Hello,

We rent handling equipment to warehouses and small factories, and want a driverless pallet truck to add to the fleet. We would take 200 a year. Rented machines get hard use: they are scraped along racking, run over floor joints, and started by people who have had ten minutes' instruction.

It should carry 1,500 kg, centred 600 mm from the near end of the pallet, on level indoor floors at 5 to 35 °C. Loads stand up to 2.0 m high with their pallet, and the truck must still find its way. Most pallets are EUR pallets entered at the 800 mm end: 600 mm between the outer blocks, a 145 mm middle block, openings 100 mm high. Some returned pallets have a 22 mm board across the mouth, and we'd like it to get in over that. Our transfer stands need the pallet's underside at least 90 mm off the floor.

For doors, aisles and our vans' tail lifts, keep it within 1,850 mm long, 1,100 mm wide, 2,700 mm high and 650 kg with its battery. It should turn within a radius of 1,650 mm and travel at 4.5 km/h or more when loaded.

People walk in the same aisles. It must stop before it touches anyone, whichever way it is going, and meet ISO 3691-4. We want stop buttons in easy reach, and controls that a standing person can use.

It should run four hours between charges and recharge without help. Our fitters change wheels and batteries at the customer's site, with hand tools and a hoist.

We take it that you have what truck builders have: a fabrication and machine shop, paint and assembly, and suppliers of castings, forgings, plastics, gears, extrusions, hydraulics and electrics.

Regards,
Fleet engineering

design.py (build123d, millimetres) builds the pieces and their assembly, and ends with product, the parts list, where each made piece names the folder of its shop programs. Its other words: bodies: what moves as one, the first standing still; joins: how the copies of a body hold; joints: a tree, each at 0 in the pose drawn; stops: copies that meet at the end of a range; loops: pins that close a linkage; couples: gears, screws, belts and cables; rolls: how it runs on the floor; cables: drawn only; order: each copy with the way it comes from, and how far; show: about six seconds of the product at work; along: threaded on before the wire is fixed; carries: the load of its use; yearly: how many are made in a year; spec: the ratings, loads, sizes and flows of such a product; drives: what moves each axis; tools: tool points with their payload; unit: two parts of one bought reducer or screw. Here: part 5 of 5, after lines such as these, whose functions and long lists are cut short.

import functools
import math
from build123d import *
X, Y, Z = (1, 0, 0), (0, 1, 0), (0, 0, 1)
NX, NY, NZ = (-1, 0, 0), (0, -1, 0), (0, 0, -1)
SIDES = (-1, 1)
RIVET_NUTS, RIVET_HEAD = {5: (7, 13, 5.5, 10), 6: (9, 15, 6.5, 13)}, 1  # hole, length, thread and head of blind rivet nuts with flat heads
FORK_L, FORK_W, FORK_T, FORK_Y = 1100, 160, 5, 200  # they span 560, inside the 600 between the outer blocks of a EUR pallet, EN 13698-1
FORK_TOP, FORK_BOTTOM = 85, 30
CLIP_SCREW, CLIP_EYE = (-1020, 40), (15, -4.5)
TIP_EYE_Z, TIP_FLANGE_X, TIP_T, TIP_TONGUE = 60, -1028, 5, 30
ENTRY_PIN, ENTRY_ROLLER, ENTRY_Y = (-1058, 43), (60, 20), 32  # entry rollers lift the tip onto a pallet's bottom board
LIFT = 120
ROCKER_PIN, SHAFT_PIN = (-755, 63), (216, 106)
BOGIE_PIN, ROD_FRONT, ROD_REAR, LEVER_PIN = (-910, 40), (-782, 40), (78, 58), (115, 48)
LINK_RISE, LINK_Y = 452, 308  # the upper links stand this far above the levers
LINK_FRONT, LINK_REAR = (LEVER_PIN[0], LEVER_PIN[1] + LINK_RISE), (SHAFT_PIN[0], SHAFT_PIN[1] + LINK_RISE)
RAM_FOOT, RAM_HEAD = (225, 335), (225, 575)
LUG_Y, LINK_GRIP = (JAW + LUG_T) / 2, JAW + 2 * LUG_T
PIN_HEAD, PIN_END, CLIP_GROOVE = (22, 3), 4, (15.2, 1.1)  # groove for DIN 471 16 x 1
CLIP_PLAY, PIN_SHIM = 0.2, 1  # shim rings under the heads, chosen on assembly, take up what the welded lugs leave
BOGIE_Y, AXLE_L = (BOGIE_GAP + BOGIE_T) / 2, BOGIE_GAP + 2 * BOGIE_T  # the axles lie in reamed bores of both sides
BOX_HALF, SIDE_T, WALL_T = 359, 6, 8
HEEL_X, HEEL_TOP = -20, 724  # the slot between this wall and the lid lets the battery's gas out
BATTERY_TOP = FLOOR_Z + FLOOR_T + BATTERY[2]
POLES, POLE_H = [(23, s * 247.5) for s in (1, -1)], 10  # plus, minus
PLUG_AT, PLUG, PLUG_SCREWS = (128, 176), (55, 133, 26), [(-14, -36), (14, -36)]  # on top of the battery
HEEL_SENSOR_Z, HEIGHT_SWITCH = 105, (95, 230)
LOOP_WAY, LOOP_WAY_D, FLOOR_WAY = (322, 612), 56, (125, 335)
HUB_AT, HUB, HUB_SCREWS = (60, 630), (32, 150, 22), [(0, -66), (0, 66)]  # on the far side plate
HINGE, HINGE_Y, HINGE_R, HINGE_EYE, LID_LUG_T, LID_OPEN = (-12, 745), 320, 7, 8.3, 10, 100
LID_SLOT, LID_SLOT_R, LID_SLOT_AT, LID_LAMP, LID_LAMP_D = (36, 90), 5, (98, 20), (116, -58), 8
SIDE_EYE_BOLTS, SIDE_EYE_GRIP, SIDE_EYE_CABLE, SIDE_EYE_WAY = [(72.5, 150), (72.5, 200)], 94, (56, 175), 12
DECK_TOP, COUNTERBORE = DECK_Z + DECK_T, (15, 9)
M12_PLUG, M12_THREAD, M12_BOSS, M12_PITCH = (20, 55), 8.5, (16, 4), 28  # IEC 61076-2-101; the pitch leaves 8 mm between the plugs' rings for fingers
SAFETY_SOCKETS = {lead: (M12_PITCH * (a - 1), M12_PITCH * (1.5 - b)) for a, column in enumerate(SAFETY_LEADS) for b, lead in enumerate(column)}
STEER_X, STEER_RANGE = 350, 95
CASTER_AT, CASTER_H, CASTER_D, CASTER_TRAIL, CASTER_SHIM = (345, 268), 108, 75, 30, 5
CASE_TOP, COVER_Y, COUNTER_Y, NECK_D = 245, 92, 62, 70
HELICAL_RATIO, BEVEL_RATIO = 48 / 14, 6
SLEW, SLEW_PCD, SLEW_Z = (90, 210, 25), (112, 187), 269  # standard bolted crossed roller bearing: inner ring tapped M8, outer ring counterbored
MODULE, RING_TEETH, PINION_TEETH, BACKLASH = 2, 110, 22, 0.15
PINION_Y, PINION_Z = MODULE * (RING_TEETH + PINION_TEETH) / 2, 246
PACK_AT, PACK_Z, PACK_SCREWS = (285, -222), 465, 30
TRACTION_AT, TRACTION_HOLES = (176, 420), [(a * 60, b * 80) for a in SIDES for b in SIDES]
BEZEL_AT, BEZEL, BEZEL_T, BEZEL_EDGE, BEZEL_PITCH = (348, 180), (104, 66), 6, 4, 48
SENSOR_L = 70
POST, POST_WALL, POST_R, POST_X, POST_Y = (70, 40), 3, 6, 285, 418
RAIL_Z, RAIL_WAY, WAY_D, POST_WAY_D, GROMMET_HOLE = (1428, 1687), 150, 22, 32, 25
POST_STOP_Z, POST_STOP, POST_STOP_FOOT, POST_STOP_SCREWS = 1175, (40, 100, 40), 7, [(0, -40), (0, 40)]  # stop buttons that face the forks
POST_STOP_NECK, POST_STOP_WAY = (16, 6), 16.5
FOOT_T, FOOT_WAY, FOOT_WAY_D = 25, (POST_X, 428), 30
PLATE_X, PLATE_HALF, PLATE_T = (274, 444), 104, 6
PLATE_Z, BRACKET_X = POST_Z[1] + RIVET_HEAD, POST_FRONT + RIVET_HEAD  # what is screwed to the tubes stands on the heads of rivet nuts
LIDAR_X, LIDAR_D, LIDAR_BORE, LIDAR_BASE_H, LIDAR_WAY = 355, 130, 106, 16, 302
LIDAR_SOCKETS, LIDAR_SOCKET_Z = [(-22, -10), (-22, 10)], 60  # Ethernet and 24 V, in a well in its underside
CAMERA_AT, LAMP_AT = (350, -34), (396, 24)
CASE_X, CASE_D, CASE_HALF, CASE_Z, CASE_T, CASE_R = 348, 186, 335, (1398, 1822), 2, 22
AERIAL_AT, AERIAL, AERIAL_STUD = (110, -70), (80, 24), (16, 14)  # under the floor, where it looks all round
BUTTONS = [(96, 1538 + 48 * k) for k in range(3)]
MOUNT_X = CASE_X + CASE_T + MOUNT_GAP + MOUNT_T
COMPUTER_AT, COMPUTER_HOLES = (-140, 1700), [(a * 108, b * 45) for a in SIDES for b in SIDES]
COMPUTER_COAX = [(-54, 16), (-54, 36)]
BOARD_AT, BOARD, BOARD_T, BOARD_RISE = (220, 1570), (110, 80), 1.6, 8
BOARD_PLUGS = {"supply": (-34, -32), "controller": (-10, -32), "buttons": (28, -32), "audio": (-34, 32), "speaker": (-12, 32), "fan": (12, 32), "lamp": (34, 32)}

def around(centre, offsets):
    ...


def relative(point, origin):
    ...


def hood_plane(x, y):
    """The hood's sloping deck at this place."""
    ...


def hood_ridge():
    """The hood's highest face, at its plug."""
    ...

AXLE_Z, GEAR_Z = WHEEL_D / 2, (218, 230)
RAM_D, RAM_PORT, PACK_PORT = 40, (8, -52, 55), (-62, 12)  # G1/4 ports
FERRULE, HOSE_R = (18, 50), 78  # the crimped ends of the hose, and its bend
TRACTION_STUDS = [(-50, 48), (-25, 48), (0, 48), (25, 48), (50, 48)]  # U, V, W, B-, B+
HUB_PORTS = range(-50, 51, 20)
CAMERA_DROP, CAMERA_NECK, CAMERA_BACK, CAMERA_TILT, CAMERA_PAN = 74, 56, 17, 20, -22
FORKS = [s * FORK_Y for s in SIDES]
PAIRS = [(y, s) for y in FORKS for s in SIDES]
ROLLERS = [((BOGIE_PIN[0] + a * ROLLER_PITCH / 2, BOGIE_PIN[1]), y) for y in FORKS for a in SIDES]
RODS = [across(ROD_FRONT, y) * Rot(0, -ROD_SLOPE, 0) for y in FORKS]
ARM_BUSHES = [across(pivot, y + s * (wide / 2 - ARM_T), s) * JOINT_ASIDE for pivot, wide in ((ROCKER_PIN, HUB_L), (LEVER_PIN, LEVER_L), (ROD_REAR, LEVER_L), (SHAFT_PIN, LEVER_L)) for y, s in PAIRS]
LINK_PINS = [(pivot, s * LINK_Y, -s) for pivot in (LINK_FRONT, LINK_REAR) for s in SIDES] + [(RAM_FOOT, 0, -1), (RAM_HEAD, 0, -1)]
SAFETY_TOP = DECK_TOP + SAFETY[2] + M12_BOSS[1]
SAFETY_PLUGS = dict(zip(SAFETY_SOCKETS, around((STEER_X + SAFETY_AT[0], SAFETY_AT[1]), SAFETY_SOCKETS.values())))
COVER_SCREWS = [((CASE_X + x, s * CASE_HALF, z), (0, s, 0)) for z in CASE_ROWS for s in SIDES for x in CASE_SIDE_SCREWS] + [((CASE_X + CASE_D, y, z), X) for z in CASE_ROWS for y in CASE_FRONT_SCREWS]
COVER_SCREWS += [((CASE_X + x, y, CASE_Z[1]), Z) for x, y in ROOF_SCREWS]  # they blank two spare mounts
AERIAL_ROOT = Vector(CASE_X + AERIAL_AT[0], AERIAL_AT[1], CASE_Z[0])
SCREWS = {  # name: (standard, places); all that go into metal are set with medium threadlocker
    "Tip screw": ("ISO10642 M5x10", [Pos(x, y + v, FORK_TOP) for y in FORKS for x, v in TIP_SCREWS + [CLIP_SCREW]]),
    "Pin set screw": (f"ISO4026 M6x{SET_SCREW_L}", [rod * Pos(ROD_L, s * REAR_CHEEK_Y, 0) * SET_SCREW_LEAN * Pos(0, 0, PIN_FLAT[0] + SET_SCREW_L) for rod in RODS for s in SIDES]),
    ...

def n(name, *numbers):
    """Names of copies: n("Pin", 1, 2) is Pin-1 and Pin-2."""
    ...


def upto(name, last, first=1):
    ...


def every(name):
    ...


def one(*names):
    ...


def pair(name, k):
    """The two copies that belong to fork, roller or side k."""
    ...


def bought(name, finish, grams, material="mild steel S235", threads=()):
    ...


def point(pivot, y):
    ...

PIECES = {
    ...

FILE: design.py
    "Terminal block": bought("terminal blocks 2.5 mm2 with fuses, for top-hat rail", "grey plastic", 110, "PA6"),
}

K = (1, 2)  # the near and the far side
LOWER_POSTS = one("Near lower post", "Far lower post")
ROLLER_K = (1, 2, 3, 4)
BODIES = {
    "chassis": one("Skirt"),
    "forks": [*one("Heel wall", "Back wall", "Battery floor", "Near side plate", "Far side plate", "Battery", "Battery plug", "Battery fuse", "Socket fuse", "Sensor hub"),
              *one("Side spacer", "Side housing", "Side sensor", "Side shield", "Side guard", "Side flap", "Wall bar", "Finger guard", "Side grommet", "Loop grommet"), *n("Plate grommet", 2, 3),
              *[c for name in ("Fork", "Fork nose", "Entry axle", "Entry spacer", "Tip bracket", "Cable clip", "Ram rib", "Hinge lug", "Hinge screw", "Battery guide", "Battery clamp") for c in upto(name, 2)],
              *[c for name in ("Fork stiffener", "Entry lug", "Box lug", "Pivot pin", "Pivot lock pin", "Rocker shim") for c in upto(name, 4)], *upto("Lever shim", 2), *upto("Finger guard rib", 3),
              *upto("Photo-eye", 3), *upto("Sensor nut", 3), *[c for name in ("Link pin", "Pin shim", "Circlip") for c in n(name, 1, 2, 6)],
              *[c for name in ("Tip screw", "Clamp screw", "Plug screw", "Pole screw", "Socket fuse screw", "Hub screw", "Side housing screw", "Side shield screw", "Blanking screw",
                               "Side sensor screw", "Side guard screw") for c in every(name)]],
    "lid": one("Lid", "Battery gauge", "Charging socket", "Charge lamp", "Charge lamp nut") + upto("Lid lug", 2) + upto("Meter nut", 2) + upto("Meter gasket", 2),
    "barrel": one("Ram barrel"),
    "ram": one("Ram"),
    "steering head": one("Gearbox", "Ring gear", "Slewing outer ring") + every("Ring gear screw") + every("Outer ring screw"),
    "drive wheel": one("Wheel shaft", "Wheel rim", "Wheel tyre") + every("Wheel screw"),
    "countershaft": one("Countershaft"),
    "rotor": one("Motor rotor", "Input pinion", "Brake disc"),
    **{f"pinion {k}": [shaft, f"Pinion-{k}", f"Pinion key-{k}", f"Pinion washer-{k}", f"Pinion screw-{k}"] for k, shaft in zip(K, one("Servo shaft", "Encoder shaft"))},
    "levers": upto("Lever", 4) + one("Lift tube") + upto("Arm bush", 16, 5),
    **{f"link {k}": [f"Upper link-{k}", *n("Eye bush", k, k + 2)] for k in K},
    **{f"rod {k}": [*[f"{name}-{k}" for name in ("Rod", "Front rod nut", "Rear rod nut", "Front block", "Rear block", "Rod pin")], *pair("Front cheek", k), *pair("Rear cheek", k), *pair("Rod bush", k),
                    *pair("Pin set screw", k)] for k in K},
    **{f"rocker {k}": [*pair("Rocker arm", k), f"Rocker bar-{k}", f"Rocker pin-{k}", f"Pivot lock pin-{k + 4}", *pair("Rocker shim", k + 2), *pair("Arm bush", k), *pair("Bogie bush", k)] for k in K},
    **{f"bogie {k}": [*pair("Bogie side", k), f"Bogie guard-{k}", f"Scraper-{k}", f"Scraper screw-{k}", f"Bogie pin-{k}", f"Pin shim-{k + 6}", f"Circlip-{k + 6}", *pair("Roller axle", k), *pair("Bearing spacer", k),
                      *pair("Axle lock pin", k), *[c for name in ("Bearing inner ring", "Roller shim") for c in upto(name, 4 * k, 4 * k - 3)]] for k in K},
    **{f"roller {k}": [f"Roller core-{k}", f"Roller tyre-{k}", *pair("Bearing outer ring", k)] for k in ROLLER_K},
    **{f"entry roller {k}": [f"Entry roller-{k}"] for k in ROLLER_K},
    **{f"caster fork {k}": [f"Caster fork-{k}"] for k in K},
    **{f"caster wheel {k}": [f"Caster wheel-{k}"] for k in K},
}


def joined(how, base, *others):
    return [[other, base, how] for other in others]


JOINS = [  # all welds are MAG fillets, but for the spot welds of the control box
    *joined("weld", "Skirt-1", "Bulkhead-1", *upto("Caster bracket", 2), *upto("Hood tab", 2), *upto("Hood guide", 2), "Lead tube-1"),
    *joined("weld", "Bulkhead-1", "Deck-1", *upto("Shaft lug", 6), *upto("Link lug", 4)),
    *joined("weld", "Deck-1", *upto("Ram lug", 2), *upto("Caster bracket", 2), *upto("Shaft lug", 4)),
    *joined("weld", "Heel wall-1", *upto("Fork", 2), *one("Battery floor", "Near side plate", "Far side plate"), *upto("Box lug", 4), *upto("Hinge lug", 2), *upto("Battery guide", 2)),
    *joined("weld", "Battery floor-1", *upto("Battery guide", 2)),
    *joined("weld", "Lift tube-1", *upto("Lever", 4)),
    *joined("weld", "Back wall-1", *upto("Fork", 2), *one("Battery floor", "Near side plate", "Far side plate", "Wall bar", "Finger guard"), *upto("Ram rib", 2), *upto("Finger guard rib", 3)),
    *joined("weld", "Finger guard-1", *n("Finger guard rib", 1, 3)),
    *joined("weld", "Wall bar-1", *upto("Ram rib", 2)),
    *joined("weld", "Case back-1", *one("Case end", "Case floor")),
    *[j for k, s in zip(K, SIDES) for j in (
        *joined("weld", f"Fork-{k}", f"Fork nose-{k}", *pair("Fork stiffener", k), *pair("Entry lug", k)),
        *joined("weld", f"Front block-{k}", *pair("Front cheek", k)),
        *joined("weld", f"Rear block-{k}", *pair("Rear cheek", k)),
        *joined("weld", f"Rocker bar-{k}", *pair("Rocker arm", k)),
        *joined("weld", f"Post foot-{k}", f"Post spacer-{k}"),
        *joined("weld", f"Bogie guard-{k}", *pair("Bogie side", k)),
        *joined("weld", LOWER_POSTS[k - 1], f"Post foot-{k}", "Rail-1"),
        *joined("crimp", LOWER_POSTS[k - 1], *pair("Small rivet nut", k + 1)),
        *joined("weld", f"Upper post-{k}", "Top bar-1", "Rail-2"),
        *joined("press", f"Post spacer-{k}", *pair("Foot dowel", k)),
        *joined("press", f"Entry axle-{k}", *pair("Entry lug", k)),
        *joined("press", f"Upper link-{k}", *n("Eye bush", k, k + 2)),
        *joined("press", f"Fork stiffener-{2 * k}", *pair("Pivot lock pin", k)),
        *joined("press", f"Rocker arm-{2 * k}", f"Pivot lock pin-{k + 4}"),
        *joined("press", f"Rocker pin-{k}", f"Pivot lock pin-{k + 4}"),
        *joined("press", f"Bogie side-{2 * k}", *pair("Axle lock pin", k)),
        *joined("glue", "Lid-1", f"Lid lug-{k}"))],
    *[j for k in ROLLER_K for j in (
        *joined("press", f"Rocker arm-{k}", f"Arm bush-{k}", f"Bogie bush-{k}"),
        *joined("press", f"Front cheek-{k}", f"Rod bush-{k}"),
        *joined("press", f"Lever-{k}", *n("Arm bush", k + 4, k + 8, k + 12)),
        *joined("press", f"Pivot pin-{k}", f"Pivot lock pin-{k}"),
        *joined("press", f"Roller axle-{k}", f"Axle lock pin-{k}"),
        *joined("press", f"Roller core-{k}", *pair("Bearing outer ring", k)))],
    *[[f"Circlip-{k + 1}", pin, "snap"] for k, pin in enumerate(upto("Link pin", 6) + upto("Bogie pin", 2))],
    *joined("press", "Motor rotor-1", "Input pinion-1", "Brake disc-1"),
    *joined("press", "Case floor-1", *n("Clinch nut", 1, 2, 3, 4, 9, 10)),
    *joined("press", "Case end-1", *n("Clinch nut", 5, 6, 7, 8, 11, 12, 13, 14)),
    *joined("press", "Case back-1", *upto("Mounting spacer", 4)),
    *[[f"Bracket nut-{k}", f"Case bracket-{k}", "press"] for k in (1, 2, 3, 4)],
    *joined("crimp", "Top bar-1", *upto("Large rivet nut", 2), *upto("Small rivet nut", 2)),
    *[j for k in K for j in joined("crimp", f"Rail-{k}", *pair("Large rivet nut", k + 1))],
    *joined("glue", "Hood-1", "Switch bezel-1"),
    *joined("glue", "Touch screen-1", "Screen glass-1"),  # bonded by its maker
    *joined("glue", "Charging block-1", *upto("Charging contact", 2)),
    *joined("press", "Valve block-1", "Oil tank-1"),
    *joined("snap", "Hood-1", "Hood plug-1"),
    *joined("snap", "Case back-1", *upto("Grommet", 2)),
    *joined("snap", "Top bar-1", *upto("Bar grommet", 2), "Lidar grommet-1"),
    *[[f"Rail grommet-{k}", f"Rail-{k}", "snap"] for k in K],
    *joined("snap", "Skirt-1", *one("Plate grommet", "Scanner grommet", "Charger grommet")),
    *joined("snap", "Battery floor-1", *n("Plate grommet", 2, 3)),
    *joined("snap", "Near side plate-1", "Side grommet-1"),
    *joined("snap", "Back wall-1", "Loop grommet-1"),
    *joined("snap", "Top-hat rail-1", *one("Vehicle controller", "Network switch", "DC converter", "Terminal block")),
]


def hinge(name, on, moves, at, axis=Y, **more):
    return {"name": name, "type": "hinge", "on": on, "moves": moves, "at": list(at), "axis": list(axis), **more}

JOINTS = [
    hinge("steer", "chassis", "steering head", (STEER_X, 0, SLEW_Z), Z, range=[-STEER_RANGE, STEER_RANGE]),
    hinge("travel", "steering head", "drive wheel", (STEER_X, 0, AXLE_Z)),
    hinge("countershaft", "steering head", "countershaft", (STEER_X, COUNTER_Y, GEAR_Z[0]), Z),
    hinge("rotor", "chassis", "rotor", (STEER_X, 0, DECK_TOP), Z),
    hinge("ram foot", "chassis", "barrel", point(RAM_FOOT, 0)),
    {"name": "lift", "type": "slide", "on": "barrel", "moves": "ram", "at": point(RAM_HEAD, 0), "axis": list(Z), "range": [0, LIFT]},
    hinge("levers", "chassis", "levers", point(SHAFT_PIN, FORKS[0])),
    hinge("heel", "levers", "forks", point(LEVER_PIN, FORKS[0])),
    *[j for k, s in zip(K, SIDES) for j in (
        hinge(f"pinion {k}", "chassis", f"pinion {k}", (STEER_X, s * PINION_Y, PINION_Z), Z),
        hinge(f"link {k}", "chassis", f"link {k}", point(LINK_REAR, s * LINK_Y)),
        hinge(f"rod {k}", "levers", f"rod {k}", point(ROD_REAR, s * FORK_Y)),
        hinge(f"rocker {k}", "forks", f"rocker {k}", point(ROCKER_PIN, s * FORK_Y)),
        hinge(f"bogie {k}", f"rocker {k}", f"bogie {k}", point(BOGIE_PIN, s * FORK_Y), range=[0, 58], after={"lift": LIFT}, holds_by="load"),
        hinge(f"caster swivel {k}", "chassis", f"caster fork {k}", (CASTER_AT[0], s * CASTER_AT[1], CASTER_H), Z),
        hinge(f"caster wheel {k}", f"caster fork {k}", f"caster wheel {k}", (CASTER_AT[0] - CASTER_TRAIL, s * CASTER_AT[1], CASTER_D / 2)))],
    *[hinge(f"roller {k}", f"bogie {(k + 1) // 2}", f"roller {k}", point(*roller)) for k, roller in zip(ROLLER_K, ROLLERS)],
    *[hinge(f"entry roller {k}", "forks", f"entry roller {k}", point(ENTRY_PIN, y + s * ENTRY_Y)) for k, (y, s) in zip(ROLLER_K, PAIRS)],
    hinge("lid", "forks", "lid", point(HINGE, 0), NY, range=[0, LID_OPEN], holds_by="hand"),
]
LOOPS = [
    {"between": ["ram", "forks"], "at": point(RAM_HEAD, 0), "axis": list(Y)},
    *[{"between": [f"link {k}", "forks"], "at": point(LINK_FRONT, s * LINK_Y), "axis": list(Y)} for k, s in zip(K, SIDES)],
    *[{"between": [f"rod {k}", f"rocker {k}"], "at": point(ROD_FRONT, y), "axis": list(Y)} for k, y in zip(K, FORKS)],
]


def step(names, way=None, travel=60):
    names = [names] if isinstance(names, str) else names
    return {"put": names, "from": list(way), "travel": travel} if way else {"put": names}


def group(name, *steps):
    return {"group": name, "steps": list(steps)}


def tighten(name, *numbers, travel=0):
    """Steps for screws, each along its own axis; those that point the same way share a step."""
    ways, (standard, places) = {}, SCREWS[name]
    for k in numbers or range(1, len(places) + 1):
        ways.setdefault(tuple(round(c, 4) + 0.0 for c in Plane(places[k - 1]).z_dir), []).append(f"{name}-{k}")
    return [step(names, way, travel or int(standard.split("x")[1]) + 2) for way, names in ways.items()]


def both_sides(near, far, travel=30):
    return [step(near, NY, travel), step(far, Y, travel)]


def pinned(k):
    side = LINK_PINS[k - 1][2]
    return [step(f"Pin shim-{k}", (0, side, 0), 6), step(f"Link pin-{k}", (0, side, 0), LINK_GRIP + PIN_SHIM + PIN_END + 1), step(f"Circlip-{k}", (0, -side, 0), 5)]


def roller_group(k):
    near, far = [[f"Bearing outer ring-{c}", f"Bearing inner ring-{c}"] for c in (2 * k - 1, 2 * k)]
    return group(f"roller {k}", step([f"Roller core-{k}", f"Roller tyre-{k}"]), step(near, NY, 20), step(f"Bearing spacer-{k}", Y), step(far, Y, 20))


def axled(k):
    """A roller goes up between the bogie's sides, and its axle through both."""
    return [step(f"@roller {k}", NZ, 90), step(pair("Roller shim", k), NZ, 60), step(f"Roller axle-{k}", NY, AXLE_L + 5), step(f"Axle lock pin-{k}", NZ, 25)]


def bushed(*numbers):
    """Steps for the bushes of the arms, each from the outer side of its pair."""
    return [step(f"Arm bush-{k}", [round(c) for c in Plane(ARM_BUSHES[k - 1]).z_dir], 24) for k in numbers]


ROD_FORE, ROD_AFT = [tuple(Plane(RODS[0]).x_dir * s) for s in SIDES]


def linkage_groups(k):
    return [
        group(f"front yoke {k}", step(f"Front block-{k}"), *both_sides(*pair("Front cheek", k)), *both_sides(*pair("Rod bush", k))),
        group(f"rear yoke {k}", step(f"Rear block-{k}"), *both_sides(*pair("Rear cheek", k))),
        group(f"rod {k}", step(f"Rod-{k}"), step(f"Front rod nut-{k}", ROD_FORE), step(f"Rear rod nut-{k}", ROD_AFT), step(f"@front yoke {k}", ROD_FORE), step(f"@rear yoke {k}", ROD_AFT)),
        group(f"rocker {k}", step(f"Rocker bar-{k}"), *both_sides(*pair("Rocker arm", k)), *bushed(2 * k - 1, 2 * k), *both_sides(*pair("Bogie bush", k))),
        group(f"bogie {k}", step(f"Bogie guard-{k}"), step(pair("Bogie side", k), NZ), step(f"Scraper-{k}", NX, 30), *tighten("Scraper screw", k), *axled(2 * k - 1), *axled(2 * k)),
        group(f"link {k}", step(f"Upper link-{k}"), step(n("Eye bush", k, k + 2), Y, 25)),
        group(f"fork {k}", step(f"Fork-{k}"), step(pair("Fork stiffener", k) + [f"Fork nose-{k}"], NZ), step(pair("Entry lug", k), NZ)),
        group(f"tip {k}", step(f"Tip bracket-{k}"), step(f"Photo-eye-{k}", NX, 20), step(f"Sensor nut-{k}", X, 15)),
    ]


def linked(k, side):
    """Rod, rocker and bogie of one fork go on the levers."""
    return [step(f"@rod {k}", NX, 80), step(f"Rod pin-{k}", (0, side, 0), 130), *tighten("Pin set screw", 2 * k - 1, 2 * k, travel=20),
            step(f"@rocker {k}", NX, 80), step(pair("Rocker shim", k + 2), NZ, 40), step(f"Rocker pin-{k}", NY, 130), step(f"Pivot lock pin-{k + 4}", Z, 45),
            step(f"@bogie {k}", NZ, 90), step(f"Pin shim-{k + 6}", NY, 6), step(f"Bogie pin-{k}", NY, 135), step(f"Circlip-{k + 6}", Y, 5)]


def steering_group(k, body, shaft):
    return group(f"steering unit {k}", step(one(body, shaft)), step(f"Pinion key-{k}", Y, 10), step(f"Pinion-{k}", NZ, 45), step(f"Pinion washer-{k}", NZ, 5), *tighten("Pinion screw", k))


HOOD_UP, HOOD_DOWN = [tuple(hood_plane(*BEZEL_AT).z_dir * s) for s in (1, -1)]
ORDER = [
    *[roller_group(k) for k in ROLLER_K], *linkage_groups(1), *linkage_groups(2),
    group("levers", step("Lift tube-1"), step("Lever-2", NY, 140), step("Lever-3", Y, 140), *both_sides("Lever-1", "Lever-4"), *bushed(*range(5, 17))),
    group("linkage", step("@levers"), *linked(1, -1), *linked(2, 1)),
    group("fork frame", step("Heel wall-1"), step("@fork 1", NZ, 70), step("@fork 2", NZ, 70), step(["Battery floor-1", *upto("Box lug", 4)], X), step(upto("Hinge lug", 2) + upto("Battery guide", 2), X),
          *both_sides("Near side plate-1", "Far side plate-1"), step("Back wall-1", X), step(upto("Ram rib", 2), X), step("Wall bar-1", X), step(upto("Finger guard rib", 3), X), step("Finger guard-1", X)),
    group("side sensor", step("Side housing-1"), step("Side sensor-1", NX, 30), *tighten("Side sensor screw"), step("Side spacer-1", Y), *tighten("Blanking screw"), step("Side shield-1", NX), *tighten("Side shield screw")),
    group("load section", step("@fork frame"), step(n("Plate grommet", 2, 3), Z, 12), step("Side grommet-1", Y, 12), step("Loop grommet-1", NX, 14), step("Sensor hub-1", Z, 210), *tighten("Hub screw"),
          step("@linkage", NZ, 140), step(upto("Rocker shim", 4) + upto("Lever shim", 2), NZ),
          *[s for k, side in zip(K, SIDES) for s in (
              step(pair("Pivot pin", k), NY, 165), step(pair("Pivot lock pin", k), NZ, 40), step(f"@tip {k}", NZ), step(f"Cable clip-{k}", NZ), step([*pair("Entry roller", k), f"Entry spacer-{k}"], NZ, 70),
              step(f"Entry axle-{k}", (0, side, 0), 130), step(f"@link {k}", X, 130), *pinned(k))],
          *tighten("Tip screw"), step("Photo-eye-3", NX, 75), step("Sensor nut-3", X, 66),
          step("@side sensor", NY), *tighten("Side housing screw"), step("Side guard-1", NY), *tighten("Side guard screw", 2), step("Side flap-1", NX), *tighten("Side guard screw", 1),
          step("Socket fuse-1", Z, 90), *tighten("Socket fuse screw")),
    group("battery", step("Battery-1"), step(one("Battery plug", "Battery fuse"), Z), *tighten("Plug screw"), *tighten("Pole screw")),
    group("deck frame", step("Bulkhead-1"), step("Deck-1", X), step(upto("Shaft lug", 6), NZ), step(upto("Link lug", 4) + upto("Ram lug", 2), Z), step(upto("Caster bracket", 2), NZ)),  # then the deck is machined
    group("drive frame", step("@deck frame"), step("Skirt-1", X, 300), step(upto("Hood tab", 2) + upto("Hood guide", 2), Z), step("Lead tube-1", NZ, 80)),
    group("drive unit", step(one("Gearbox", "Input pinion", "Countershaft", "Wheel shaft")), step(one("Wheel rim", "Wheel tyre"), NY, 120), *tighten("Wheel screw"), step("Ring gear-1", Z, 30), *tighten("Ring gear screw"),
          step(one("Slewing outer ring", "Slewing inner ring"), Z, 30), *tighten("Outer ring screw")),
    steering_group(1, "Steering servo", "Servo shaft"), steering_group(2, "Steering encoder", "Encoder shaft"),
    group("power pack", step(one("Valve block", "Oil tank", "Pump motor")), *tighten("Pump motor screw", travel=160)),
    group("controllers", step("Controller plate-1"), step(one("Traction controller", "Steering driver", "Main fuse") + upto("Contactor", 2), X), *tighten("Controller screw")),
    group("lower portal", step("Rail-1"), *both_sides(*LOWER_POSTS), step("Post foot-1", Y), step("Post foot-2", NY), step("Post spacer-1", Y), step("Post spacer-2", NY)),
    group("upper portal", step(one("Top bar") + ["Rail-2"]), *both_sides(*upto("Upper post", 2))),
    *[group(f"bracket {k}", step(f"Case bracket-{k}"), step(f"Bracket nut-{k}", NX, 5)) for k in (1, 2, 3, 4)],
    group("sensor head", step("Lidar plate-1"), step("Lidar base-1", Z), *tighten("Lidar base screw"), step(one("Lidar body", "Lidar head", "Lidar lamp"), Z), *tighten("Lidar screw"),
          step("Warning lamp-1", NZ), step(one("Camera stem", "Camera"), NZ)),
    group("case", step("Case back-1"), step(upto("Mounting spacer", 4), NX, 12), step(one("Case end", "Case floor"), X), step(upto("Grommet", 2), X, 10), *[step(f"Clinch nut-{k + 1}", -Vector(way), 5) for k, (_, way) in enumerate(COVER_SCREWS)],
          step("Aerial-1", NZ, 20), {"put": ["Aerial nut-1"], "path": [[0, 0, 40], [CASE_D, 0, 0]]}),
    group("electronics", step("Mounting plate-1"), step(one("Computer", "Top-hat rail") + upto("Board stand-off", 4), X), *tighten("Computer screw"), *tighten("Rail screw"),
          step(one("Vehicle controller", "Network switch", "DC converter", "Terminal block", "Interface board"), X), *tighten("Board screw")),
    group("case cover", step("Case cover-1"), step(one("Touch screen", "Screen glass"), X), *tighten("Screen screw"),
          *[step([f"Button body-{k}", f"Button cap-{k}"], X) for k in (1, 2, 3)], step(upto("Button nut", 5, 3), NX)),
    group("near case side", step("Near case side-1"), step(one("Case stop body", "Case stop head"), NY), step("Button nut-6", Y),
          step(one("Fan", "Speaker"), Y), step(one("Fan grille", "Speaker grille"), NY), *tighten("Grille screw")),
    group("hood", step("Hood-1"), step("Hood plug-1", tuple(hood_ridge().z_dir), 10), step(upto("Cap pad", 2), HOOD_UP), step("Cap-1", HOOD_UP), step(upto("Cap screw", 2), HOOD_DOWN, 15), step("Switch bezel-1", HOOD_UP), step(one("Hood stop body", "Hood stop head"), HOOD_UP, 90),
          step(one("Main switch body", "Main switch knob"), HOOD_UP, 90), step(upto("Button nut", 2), HOOD_DOWN, 45)),
    group("lid shell", step("Lid-1"), step(upto("Lid lug", 2), NZ)),
    group("lid", step("@lid shell"), step(upto("Meter gasket", 2), Z), step(one("Battery gauge", "Charging socket", "Charge lamp"), Z), step(upto("Meter nut", 2) + one("Charge lamp nut"), NZ, 30)),
    step("@drive frame"),
    step(upto("Height switch", 2), NX, 45), step(n("Sensor nut", 4, 5), X, 35),
    step("@drive unit", NZ, 300), *tighten("Slewing ring screw"),
    step(upto("Caster shim", 2), NZ, 90), *[step([f"Caster plate-{k}", f"Caster fork-{k}", f"Caster wheel-{k}"], NZ, 90) for k in K],
    {"put": every("Caster screw"), "path": [[0, 0, -22], [-10, 0, -108]]},  # in past the end of the axle bolt
    step("@lower portal", X, 320), step(n("Foot dowel", 1, 2), Y, 30), step(n("Foot dowel", 3, 4), NY, 30),
    *tighten("Foot screw"), *tighten("Foot bolt"), step(n("Foot nut", 1, 2), Y, 15), step(n("Foot nut", 3, 4), NY, 15), step(one("Plate grommet", "Charger grommet"), NY, 12), step("Scanner grommet-1", NX, 12),
    step("Safety relay-1", Z, 300), *tighten("Safety relay screw", travel=300), step("@steering unit 1", Z, 80), step("@steering unit 2", Z, 80), *tighten("Servo screw", travel=320),
    step(one("Ram barrel", "Ram"), Z, 280), *pinned(5),
    step(one("Motor stator", "Motor rotor"), Z, 120), *tighten("Motor screw", travel=320), step(one("Brake body", "Brake disc"), Z, 80), *tighten("Brake screw", travel=120), step("Motor encoder-1", Z, 30), *tighten("Encoder screw"),
    step("@power pack", Z, 300), step(upto("Power pack bolt", 2), NX, 27),
    step("Scanner shelf-1", X), *tighten("Shelf screw"), step(one("Scanner base", "Scanner head"), X), *tighten("Scanner screw"),
    step("Charger housing-1", Y), step(["Charging block-1", *upto("Charging contact", 2)], Y, 70), *tighten("Charger screw"),
    step("@load section", NX, 120), step(n("Lever shim", 3, 4), X, 40), step("Cross shaft-1", NY, 720), *both_sides(*upto("Shaft washer", 2)), *tighten("Shaft screw"),
    step(upto("Link shim", 4), Z, 40), *pinned(3), *pinned(4), *pinned(6),
    step("@controllers", Z, 400), *tighten("Controller plate screw"), step(one("Charge relay", "Charge fuse"), Z, 300), *tighten("Charge relay screw", travel=300),
    step(upto("Safety plug", len(SAFETY_PLUGS)), Z, 12),
    step(upto("Splice", 2), Z, 110), *both_sides(*upto("Collar", 2), 45), *tighten("Collar screw", 1, 2, 5, 6), step("@upper portal", Z, 110), *tighten("Collar screw", 3, 4, 7, 8),
    step(upto("Large rivet nut", 6, 3) + upto("Small rivet nut", 2) + upto("Bar grommet", 2) + upto("Rail grommet", 2), X, 16), step(upto("Large rivet nut", 2) + one("Lidar grommet"), Z, 16),
    step(upto("Small rivet nut", 6, 3), NX, 16), step(upto("Post stop box", 2) + upto("Post stop head", 2), NX, 70), *tighten("Post stop screw", travel=60),
    step("@sensor head", Z, 150), *tighten("Lidar plate screw"), step(upto("Plate angle", 2), NZ), *tighten("Angle screw"), *tighten("Angle top screw"),
    *[step(f"@bracket {k}", X) for k in (1, 2, 3, 4)], *tighten("Bracket screw"), step("@case", X), *tighten("Case screw"), step("@electronics", X, 200), *tighten("Mounting screw"),
    *both_sides("@near case side", "Far case side-1", 50), step("@case cover", X), *tighten("Cover screw"),
    step("@battery", Z, 640), step(upto("Battery clamp", 2), Z, 70), *tighten("Clamp screw"),
    {"put": ["@hood"], "path": [[0, 0, 480], [400, 0, 0]]}, *both_sides(*upto("Hood washer", 2), 5), *tighten("Hood screw"),
    step("@lid", Z, 60), step("Hinge screw-1", Y, 25), step("Hinge screw-2", NY, 25),
]


def cable(d, colour, *way, bend=0):
    """A cable through corners that are bent to three diameters and more. A name says which body carries the corners
    after it; those after "slack" only steer the free loop between two bodies."""
    corners, through = [], []
    for item in way:
        if isinstance(item, str):
            body = item
        else:
            corners.append((body, Vector(item)))
    runs = [(b - a).normalized() for (_, a), (_, b) in zip(corners, corners[1:])]
    for (body, corner), come, go in zip(corners, runs[:1] + runs, runs + runs[-1:]):
        back = (bend or 3.1 * d) * math.tan(math.radians(come.get_angle(go)) / 2)
        stations = [(corner - come * back, come), (corner + go * back, go)] if back > 0.01 else [(corner, go)]
        through += [[body, [round(c, 1) for c in at], [round(c, 3) for c in heading]] for at, heading in stations if body != "slack"]
    return {"d": d, "finish": colour + " rubber", "through": through}


def signal(column, row, out):
    """The first two corners of a lead that leaves the traction controller's signal plug and turns at x = out."""
    y, z = TRACTION_AT[0] - 30 + 12 * column, TRACTION_AT[1] - 51 + 12 * row
    return "chassis", (280, y, z), (out, y, z)


def safe(lead, z):
    """The first two corners of a lead that rises from its plug on the safety relay and turns at this height."""
    x, y = SAFETY_PLUGS[lead]
    return "chassis", (x, y, SAFETY_TOP + M12_PLUG[1] - M12_THREAD), (x, y, z)


def safe_across(lead, end):
    """From the safety relay in two stacks past the motor, as far as y = end; each row passes over the one before."""
    (u, v), x = SAFETY_SOCKETS[lead], SAFETY_PLUGS[lead][0]
    lane, z = 438 if u else 427, 434 - 7.5 * v / M12_PITCH
    return *safe(lead, z), (x, -172, z), (lane, -142, z), (lane, end, z)


def socket(name, out):
    """The last two corners of a lead that comes down on a socket of the interface board from x = out."""
    y, z = around(BOARD_AT, [BOARD_PLUGS[name]])[0]
    return (out, y, z), (MOUNT_X + BOARD_RISE + BOARD_T + 7, y, z)


def to_hub(port, x, y):
    """Up through the battery floor, along the far side plate and into a socket of the sensor hub."""
    lane, face, z = HUB_AT[0] + 24 + 5 * port, BOX_HALF - HUB[2] - 4, HUB_AT[1] + HUB_PORTS[port]
    return (x, y, 124), (x, y, 175), (lane, 350, 240), (lane, 350, 530), (lane, face, 560), (lane, face, z), (HUB_AT[0] + 6, face, z)


def along_fork(y, end, z):
    """From the tip sensor through its clip, over the stiffener, and up beside the levers at x = end."""
    x, eye = CLIP_SCREW[0] + CLIP_EYE[0], FORK_TOP - FORK_T + CLIP_EYE[1]
    return "forks", (-FORK_L + 12 + SENSOR_L, y, TIP_EYE_Z), (x, y, TIP_EYE_Z), (x, y + 24, eye), (x, y + 68, eye), (-900, y + 68, 77.5), (end, y + 68, 77.5), (end, y + 68, z)


def up_portal(x, y):
    """Through the far post's foot, up the post and along the lower rail into the control box; x and y set it off the middle."""
    return ((POST_X + x, 320, FOOT_WAY[1] - 3), (POST_X + x, POST_Y + 6, FOOT_WAY[1] - 3), (POST_X + x, POST_Y + 4, RAIL_Z[0] + 2), (POST_X + x, RAIL_WAY + y, RAIL_Z[0]))


def down_portal(x, y, z):
    """Along the top bar, down the far post and along the upper rail into the control box."""
    return (POST_X + x, 330, 2172 + z), (POST_X + x, POST_Y, 2172 + z), (POST_X + x, POST_Y, RAIL_Z[1] + z), (POST_X + x, RAIL_WAY + y, RAIL_Z[1] + z)


U, V, W, B_MINUS, B_PLUS = [(282, TRACTION_AT[0] + u, TRACTION_AT[1] + v) for u, v in TRACTION_STUDS]
PLUG_Z, PLUG_NEAR, PLUG_FAR = BATTERY_TOP + PLUG[2] / 2, PLUG_AT[1] - PLUG[1] / 2, PLUG_AT[1] + PLUG[1] / 2
HOSE_FROM, HOSE_TO = around(PACK_AT, [PACK_PORT])[0], (RAM_FOOT[0] + RAM_PORT[0], RAM_PORT[1])
LIDAR_LEADS = [(LIDAR_X + x, y, PLATE_Z + PLATE_T + LIDAR_SOCKET_Z) for x, y in LIDAR_SOCKETS]
STOP_END = POST_X - POST[0] / 2 - RIVET_HEAD + POST_STOP_NECK[1]  # where the necks of the post stops end inside the posts
# Rails: battery 24 V 150 A (200 A fuse on its pole, plug, 150 A fuse, two 200 A contactors in series) feeds the traction
#   controller (180 A peak), the pump (80 A, only at a standstill) and the steering driver (50 A peak); control 24 V 10 A
#   (10 A fuse, main switch) feeds the safety relay with scanner, brake and coils, the traction controller's logic and the
#   portal harness; clean 24 V 5 A (DC converter) feeds computer, screen, lidar, switch, vehicle controller and interface board.
# Safety relay, each by a lead of its own: in come the scanner's two OSSD outputs, two channels from the hood's stop button and from the other three in series, from the
#   charging socket's pilot contact and from the safe outputs of motor encoder and steering encoder, and the contactors' mirror
#   contacts; out go both contactor coils, the brake, the traction controller's safe torque off and the coil of the normally
#   closed lowering valve (0.8 A), which the controller can only ask for. A person in the field, a pressed button or a charger's
#   plug in the socket drops all five, whatever the computer does, and only the reset button brings them back.
# From speed and steering angle the relay chooses the scanner's field, by four pairs in the scanner's lead, and stops a truck that is
#   too fast for its angle: 1.4 m/s within 10 degrees (field 1.8 m), 0.8 m/s within 45 (0.8 m, to that side), else and forks first 0.3 m/s (0.3 m).
# The traction controller brakes with 165 N m at the wheel at most, as much as the brake.
# Traction motor: traction controller, three 16 mm2 phases; its encoder, the pump relay and both height switches: the same controller's signal plug.
# Lidar: network switch, and a supply lead. Camera, screen and the aerial's two coax leads: computer. Buttons, fan, speaker, warning lamp: interface board.
# Charging: the side contacts (60 A) are dead until the traction controller closes the charge relay, and pass the 80 A fuse;
#   the lid's socket (30 A) passes the 40 A socket fuse, and its pilot contact opens before a plug's poles meet.
# The leads of hood and case cover lie in loops, so that each can be lifted clear and then unplugged.
# The plugs but for the safety relay's, the ties, and the sleeve that guards them inside the welded portal aren't drawn
CABLES = [
    # battery, fuses and contactors
    cable(10, "red", "forks", (POLES[0][0], POLES[0][1] - 45, 714), (POLES[0][0], 70, 714), (116, 70, PLUG_Z + 6), (116, PLUG_NEAR, PLUG_Z)),
    cable(10, "black", "forks", (POLES[1][0], POLES[1][1] + 11, 697), (POLES[1][0], -200, 699), (40, -150, 712), (140, -40, 712), (140, 60, PLUG_Z), (140, PLUG_NEAR, PLUG_Z)),
    cable(10, "red", "forks", (116, PLUG_FAR, PLUG_Z), (116, 307, PLUG_Z), (116, 307, 616), "slack", (315, 307, 616), (315, 250, 668), "chassis", (315, 160, 668), (251, 160, 668), (251, 261, 668), (251, 261, 636)),
    cable(10, "black", "forks", (140, PLUG_FAR, PLUG_Z), (140, 321, PLUG_Z), (140, 321, 620), "slack", (385, 321, 560), (385, 235, 616), "chassis", (385, 235, 560), (385, *B_MINUS[1:]), B_MINUS),
    cable(10, "red", "chassis", (256, 261, 568), (289, 261, 568), (289, 212, 572)),
    cable(10, "red", "chassis", (279, 204, 608), (279, 164, 608)),
    cable(10, "red", "chassis", (284, 156, 572), (348, 156, 572), (348, *B_PLUS[1:]), B_PLUS),
    *[cable(8, "orange", "chassis", stud, (436, *stud[1:]), (436, stud[1], 540 + 14 * k), (436, 28 - 28 * k, 540 + 14 * k), (436, 28 - 28 * k, 487)) for k, stud in enumerate((U, V, W))],
    # pump and hydraulic hose
    cable(8, "red", "chassis", (279, 148, 572), (279, 110, 572), (279, 60, 620), (351, -70, 640), (351, -211, 640), (351, -211, 605)),
    cable(8, "black", "chassis", (278, 201, 476), (278, 201, 506), (296, 95, 506), (296, 85, 650), (351, -70, 660), (351, -233, 660), (351, -233, 605)),
    cable(13, "black", "chassis", (*HOSE_FROM, PACK_Z + 25 + FERRULE[1]), (*HOSE_FROM, 620), (*HOSE_TO, 620), "barrel", (*HOSE_TO, RAM_FOOT[1] + RAM_PORT[2] + FERRULE[1]), bend=HOSE_R),
    # steering
    cable(6, "red", "chassis", (260, 116, 644), (279, 116, 644), (279, 140, 600), (279, 152, 579)),
    cable(6, "black", "chassis", (260, 118, 552), (306, 118, 552), (310, 140, 496), (306, 188, 492), (281, 196, 474)),
    cable(7, "orange", "chassis", (260, 70, 556), (396, 76, 580), (396, 76, 414), (450, 40, 414), (450, -126, 414), (450, -126, 467), (390, -126, 467)),
    cable(5, "green", "chassis", (260, 100, 548), (408, 96, 562), (408, 90, 406), (462, 46, 406), (462, -138, 406), (462, -138, 457), (390, -138, 457)),
    # safety relay
    cable(5, "violet", *safe_across("controller", 104), (390, 112, 412), (320, 116, 376), (302, 146, 381), (280, 146, 381)),  # safe torque off and CAN
    cable(5, "green", *safe_across("steering encoder", 116), (400, 132, 430), (364, 132, 412), (364, 132, 362)),
    cable(4, "grey", *safe_across("contactor 1", 102), (427, 102, 500), (408, 140, 504), (290, 156, 530), (250, 156, 530), (250, 156, 557)),  # coils and mirror contacts
    cable(4, "grey", *safe_across("contactor 2", 86), (420, 112, 484), (410, 142, 488), (370, 168, 488), (290, 212, 528), (250, 212, 528), (250, 212, 557)),
    cable(5, "red", *safe_across("supply", 205), (416, 246, 450), (400, 254, 540), (320, 250, 590), (246, 250, 590)),
    cable(5, "yellow", *safe_across("box stop", 215), (400, 262, 402), (330, 298, 402), (279, 290, 402), *up_portal(-6, -6)[:2], (279, POST_Y + 2, POST_STOP_Z - 3.5), (STOP_END, POST_Y + 2, POST_STOP_Z - 3.5)),
    cable(5, "yellow", "chassis", (STOP_END, POST_Y + 2, POST_STOP_Z + 3.5), (279, POST_Y + 2, POST_STOP_Z + 3.5), (279, POST_Y + 4, RAIL_Z[0] + 2), (279, -POST_Y - 4, RAIL_Z[0]),
          (279, -POST_Y - 4, POST_STOP_Z), (STOP_END, -POST_Y - 4, POST_STOP_Z)),  # on from the far post's stop to the near one's
    cable(5, "yellow", "chassis", (STOP_END, 4 - POST_Y, POST_STOP_Z), (288, 4 - POST_Y, POST_STOP_Z), (288, 4 - POST_Y, RAIL_Z[0]), (288, RAIL_WAY - 6, RAIL_Z[0]), (375, RAIL_WAY - 6, RAIL_Z[0]),
          (400, RAIL_WAY - 6, 1422), (450, RAIL_WAY - 6, 1422), (480, 100, 1440), (480, -240, 1440), (428, -255, 1514), (428, -290, 1514)),  # and to the control box's
    cable(5, "yellow", *safe_across("charging pilot", 200), (420, 270, 520), "slack", (420, 322, 590), "forks", (100, 322, 600), (100, 322, 722), "slack", (40, 318, 746), (36, 250, 756), "lid", (70, 250, 756), (88, 250, 756)),
    cable(4, "grey", *safe("brake", 525), (392, -120, 525), (350, -100, 545), (350, -64, 545)),
    cable(5, "green", *safe("motor encoder", 535), (392, -180, 590), (350, -70, 590), (350, -29, 590)),
    cable(4, "grey", *safe("lowering valve", 410), (372, -247, 434), (372, -247, 448)),
    cable(5, "yellow", *safe("hood stop", 680), (444, -200, 680), (444, 120, 680), (410, 120, 680), (410, -20, 680), (376, -20, 680), (376, 110, 640), (348, 156, 640), (348, 156, 672)),
    cable(5, "yellow", *safe("scanner", 421), (454, -156, 421), (454, -156, 370), (432, -158, 335), (432, -158, 180), (473, -178, 104), (473, -13, 104), (489, -13, 104)),
    # signal plug
    cable(5, "green", *signal(1, 1, 314), (326, 108, 420), (362, 108, 590), (350, 29, 590)),  # motor encoder
    cable(5, "violet", *signal(2, 1, 334), (334, 114, 440), (322, 110, 500), (322, 110, 600), (290, 104, 604), (260, 104, 604)),  # CAN to the steering driver
    cable(5, "violet", *signal(2, 0, 318), (326, 146, 398), (350, 132, 398), (350, 132, 362)),  # steering encoder
    cable(4, "grey", *signal(4, 0, 464), (470, 100, 366), (470, -190, 366), (470, -204, 430), (430, -222, 565), (367, -222, 565)),  # pump relay
    cable(4, "black", *signal(0, 0, 294), (294, 146, 330), (250, 120, 330), (250, 120, 270), (272, 130, 200), (262, 95, 205), (258, 95, 230), (241, 95, 230)),  # height switches
    cable(4, "black", *signal(1, 0, 302), (302, 158, 340), (304, 126, 338), (270, 90, 336), (270, -120, 336), (250, -120, 320), (250, -120, 270), (272, -130, 200), (262, -95, 205), (258, -95, 230), (241, -95, 230)),
    cable(5, "red", *signal(5, 1, 310), (310, 248, 420), (306, 248, 540), (306, 240, 604), (275, 250, 606), (246, 250, 606)),  # its supply
    cable(6, "red", "chassis", (246, 264, 598), (415, 264, 598), (458, 230, 598), (458, 60, 598), (458, 60, 642), (458, 204, 642), (348, 204, 642), (348, 204, 672)),  # main switch
    # charging contacts
    cable(8, "red", "chassis", (392, 350, 172), (392, 296, 172), (298, 284, 200), (298, 284, 371), (359, 280, 371)),
    cable(8, "red", "chassis", (411, 280, 371), (452, 280, 371), (452, 230, 343), (423, 230, 343)),
    cable(8, "red", "chassis", (355, 230, 348), (355, 230, 378), (366, 262, 425), (330, 284, 470), (284, 276, 560), (284, 272, 628), (256, 261, 628)),
    cable(4, "grey", "chassis", (275, 211, 372), (275, 240, 372), (325, 250, 345), (335, 266, 345), (352, 266, 345)),  # coil of the charge relay
    cable(8, "black", "chassis", (401, 350, 172), (401, 278, 172), (298, 268, 200), (298, 268, 360), (296, 250, 425), (278, 201, 430), (278, 201, 460)),
    # portal
    cable(10, "grey", *signal(5, 0, 340), (340, 270, 400), (289, 280, 425), *up_portal(3, 3), (425, RAIL_WAY + 3, RAIL_Z[0]), (392, 65, 1460), (392, 65, 1500)),
    cable(6, "green", "chassis", LIDAR_LEADS[0], (326, -4, 2222), (305, -4, 2202), (305, -4, 2166), (300, 110, 2165), (300, 180, 2184), (POST_X, 260, 2184), *down_portal(-2, -2, 5),
          (430, RAIL_WAY - 2, RAIL_Z[1] + 5), (430, -25, 1630), (430, -25, 1585)),
    cable(4, "red", "chassis", LIDAR_LEADS[1], (326, 4, 2222), (305, 4, 2202), (305, 4, 2184), (306, 180, 2184), (POST_X + 8, 260, 2184), *down_portal(5, 5, 4),
          (455, RAIL_WAY + 5, RAIL_Z[1] + 4), (455, 25, 1630), (455, 25, 1590)),
    cable(5, "black", "chassis", (CAMERA_AT[0] - CAMERA_BACK - 1, CAMERA_AT[1], 2175), (POST_X - 4, CAMERA_AT[1], 2175), *down_portal(-8, -4, -3), (395, RAIL_WAY - 4, RAIL_Z[1] - 3), (395, -40, 1720)),
    cable(4, "black", "chassis", (LAMP_AT[0] - 23, LAMP_AT[1], 2175), (POST_X + 6, LAMP_AT[1], 2175), *down_portal(10, 4, -3), (410, RAIL_WAY + 4, RAIL_Z[1] - 3), *socket("lamp", 410)),
    # control box
    cable(5, "red", "chassis", (395, 55, 1560), (395, 55, 1615), (395, 20, 1615), (395, 20, 1590)),  # terminals to the converter, and on
    cable(5, "red", "chassis", (440, 10, 1590), (440, 10, 1612), (405, 5, 1680), (405, -40, 1680)),
    cable(4, "red", "chassis", (450, 20, 1470), (450, 20, 1445), (425, -140, 1445), (425, -140, 1480)),
    cable(4, "red", "chassis", (410, 8, 1470), (410, 8, 1452), (400, -20, 1452), (400, -20, 1475)),
    cable(4, "red", "chassis", (440, 35, 1515), (440, 120, 1515), *socket("supply", 420)),
    cable(5, "violet", "chassis", (375, 75, 1500), (375, 75, 1440), (375, -165, 1440), (375, -165, 1480)),  # CAN from the terminals
    cable(5, "green", "chassis", (400, -25, 1585), (400, -25, 1610), (400, -80, 1610), (400, -80, 1635)),  # switch to computer and controller
    cable(5, "green", "chassis", (385, -25, 1585), (385, -25, 1606), (385, -130, 1606), (385, -130, 1580)),
    cable(6, "black", "chassis", (500, -170, 1610), (480, -170, 1610), (480, -280, 1610), (480, -280, 1720), (440, -280, 1720), (440, -280, 1612), (405, -170, 1612), (405, -170, 1635)),  # screen
    cable(6, "grey", "chassis", (437, -165, 1550), (482, -165, 1550), (482, 60, 1510), (450, 200, 1500), *socket("controller", 425)),

    *[cable(4, "grey", "chassis", (494, y, z), (478 - 6 * k, y, z), (478 - 6 * k, 300, 1700), (478 - 6 * k, 300 - 6 * k, 1550), *socket("buttons", 420)) for k, (y, z) in enumerate(BUTTONS)],
    *[cable(3, "black", "chassis", AERIAL_ROOT + (4 * k - 2, 0, AERIAL_STUD[1]), AERIAL_ROOT + (4 * k - 2, 0, 210), (MOUNT_X + out, -8, 1618 + 5 * k), (MOUNT_X + out, -8, COMPUTER_AT[1] + z), (MOUNT_X + out, COMPUTER_AT[0] + 109, COMPUTER_AT[1] + z))
      for k, (z, out) in enumerate(COMPUTER_COAX)],  # aerial
    cable(4, "black", "chassis", (385, -40, 1660), (385, 100, 1650), *socket("audio", 400)),
    cable(4, "black", "chassis", (424, -313, 1768), (424, -280, 1768), (440, -200, 1785), (440, 208, 1785), *socket("speaker", 430)),
    cable(4, "black", "chassis", (424, -319, 1455), (424, -295, 1455), (400, -285, 1415), (400, 100, 1408), (400, 290, 1440), (410, 290, 1602), *socket("fan", 410)),
    # load section
    cable(4, "black", *along_fork(FORKS[0], 132, 128), (132, 290, 128), *to_hub(3, 132, 335)),
    cable(4, "black", *along_fork(FORKS[1], 127, 118), *to_hub(2, 127, 335)),
    cable(4, "black", "forks", (HEEL_X + SENSOR_L, 0, HEEL_SENSOR_Z), (100, 0, HEEL_SENSOR_Z), (115, 100, 124), (122, 290, 124), *to_hub(1, 122, 335)),
    cable(4, "black", "forks", (SIDE_EYE_CABLE[0], -BOX_HALF - SIDE_T - 55, SIDE_EYE_CABLE[1]), (SIDE_EYE_CABLE[0], -FLOOR_WAY[1], SIDE_EYE_CABLE[1]), (FLOOR_WAY[0], -FLOOR_WAY[1], SIDE_EYE_CABLE[1]),
          (FLOOR_WAY[0], -FLOOR_WAY[1], 128), (108, -290, 129), (108, 290, 129), *to_hub(0, 117, 335)),
    cable(7, "violet", "forks", (66, 333, 680), (116, 333, 680), (130, 337, 600), "slack", (405, 335, 600), (405, 285, 600), "chassis", (405, 285, 540), (395, 262, 420), (385, 203, 345), (275, 206, 335), (275, 206, 362)),
    # lid
    cable(8, "black", "lid", (110, 228, 757), (105, 200, 757), (20, 200, 757), "slack", (20, 280, 750), (25, 295, 738), "forks", (60, 305, 735), (95, 349, 718), (132, 349, 718)),
    cable(8, "black", "forks", (148, 339, 722), (148, 300, 722), (128, 270, 716), (128, PLUG_FAR, 712)),
    cable(4, "grey", "lid", (88, 152, 756), (2, 152, 756), (2, 262, 756), "slack", (2, 300, 735), (25, 325, 720), "forks", (25, 333, 690), (25, 333, 660), (54, 333, 660)),
    cable(4, "grey", "lid", (*LID_LAMP, 772), (*LID_LAMP, 756), (148, 100, 756), (148, 250, 756), (132, 250, 756)),
]


def lifted(height):
    """The lift at this height, with the bogies level on the floor."""
    arm = relative(BOGIE_PIN, ROCKER_PIN)
    swing = math.degrees(math.asin((height - arm[1]) / math.hypot(*arm)) - math.asin(-arm[1] / math.hypot(*arm)))
    return {"lift": height, "bogie 1": round(swing, 1), "bogie 2": round(swing, 1)}


product = {
    "name": "Driverless low-lift pallet truck",
    "yearly": 200,
    "pieces": PIECES,
    "bodies": BODIES,
    "joins": JOINS,
    "joints": JOINTS,
    "loops": LOOPS,
    "stops": [{"joint": "lift", "at": at, "between": ["Ram-1", "Ram barrel-1"]} for at in (0, LIFT)]
    + [{"joint": "lid", "at": 0, "between": ["Lid-1", "Back wall-1"]}, {"joint": "lid", "at": LID_OPEN, "between": ["Lid-1", "Hinge lug-1"]}],
    "couples": [*[{"follows": f"pinion {k}", "drive": "steer", "ratio": -RING_TEETH / PINION_TEETH, "between": [f"Pinion-{k}", "Ring gear-1"]} for k in K],
                {"follows": "countershaft", "drive": "travel", "ratio": BEVEL_RATIO, "between": ["Countershaft-1", "Wheel shaft-1"], "unit": True},
                {"follows": "rotor", "drive": "countershaft", "ratio": -HELICAL_RATIO, "between": ["Input pinion-1", "Countershaft-1"], "unit": True}],  # steering also turns the rotor
    "rolls": {"along": list(X), "driven_by": "travel",
              "wheels": [["travel", "Wheel tyre-1"], *[[f"roller {k}", f"Roller tyre-{k}"] for k in ROLLER_K], *[[f"caster wheel {k}", f"Caster wheel-{k}"] for k in K]]},
    "drives": [
        {"joint": "travel", "by": ["Motor stator-1", "Motor rotor-1"], "rated": 86, "peak": 250, "speed": 756, "brake": True, "with": "steer"},  # 4.4 N m x 20.6 x 0.95; 5 km/h
        {"joint": "steer", "by": ["Steering servo-1", "Servo shaft-1"], "rated": 200, "peak": 400, "speed": 60, "brake": False},  # 1.27 N m x 40 x 5 x 0.8
        {"joint": "lift", "by": ["Ram barrel-1", "Ram-1"], "rated": 23800, "peak": 23800, "speed": 50, "brake": True},
    ],
    "tools": [{"on": "Fork-1", "at": [-FORK_L / 2, 0, FORK_TOP], "payload_kg": 1500}],
    "carries": [{"on": upto("Fork", 2), "newtons": 14700}],
    "cables": CABLES,
    "order": ORDER,
    "show": [{"move": {"travel": -300}, "seconds": 1.2},
             *[{"move": lifted(h), "seconds": 0.3, "steady": True} for h in (30, 60, 90, LIFT)],
             {"move": {"travel": 150}, "seconds": 1.4}, {"move": {"steer": 90}, "seconds": 0.7}, {"move": {"steer": -45}, "seconds": 0.7}, {"move": {"steer": 0}, "seconds": 0.3},
             *[{"move": lifted(h), "seconds": 0.25, "steady": True} for h in (90, 60, 30, 0)]],
    "spec": {"size": [1649, 966, 2400], "grams": 570000, "volts": 24, "watts": 1500},
}
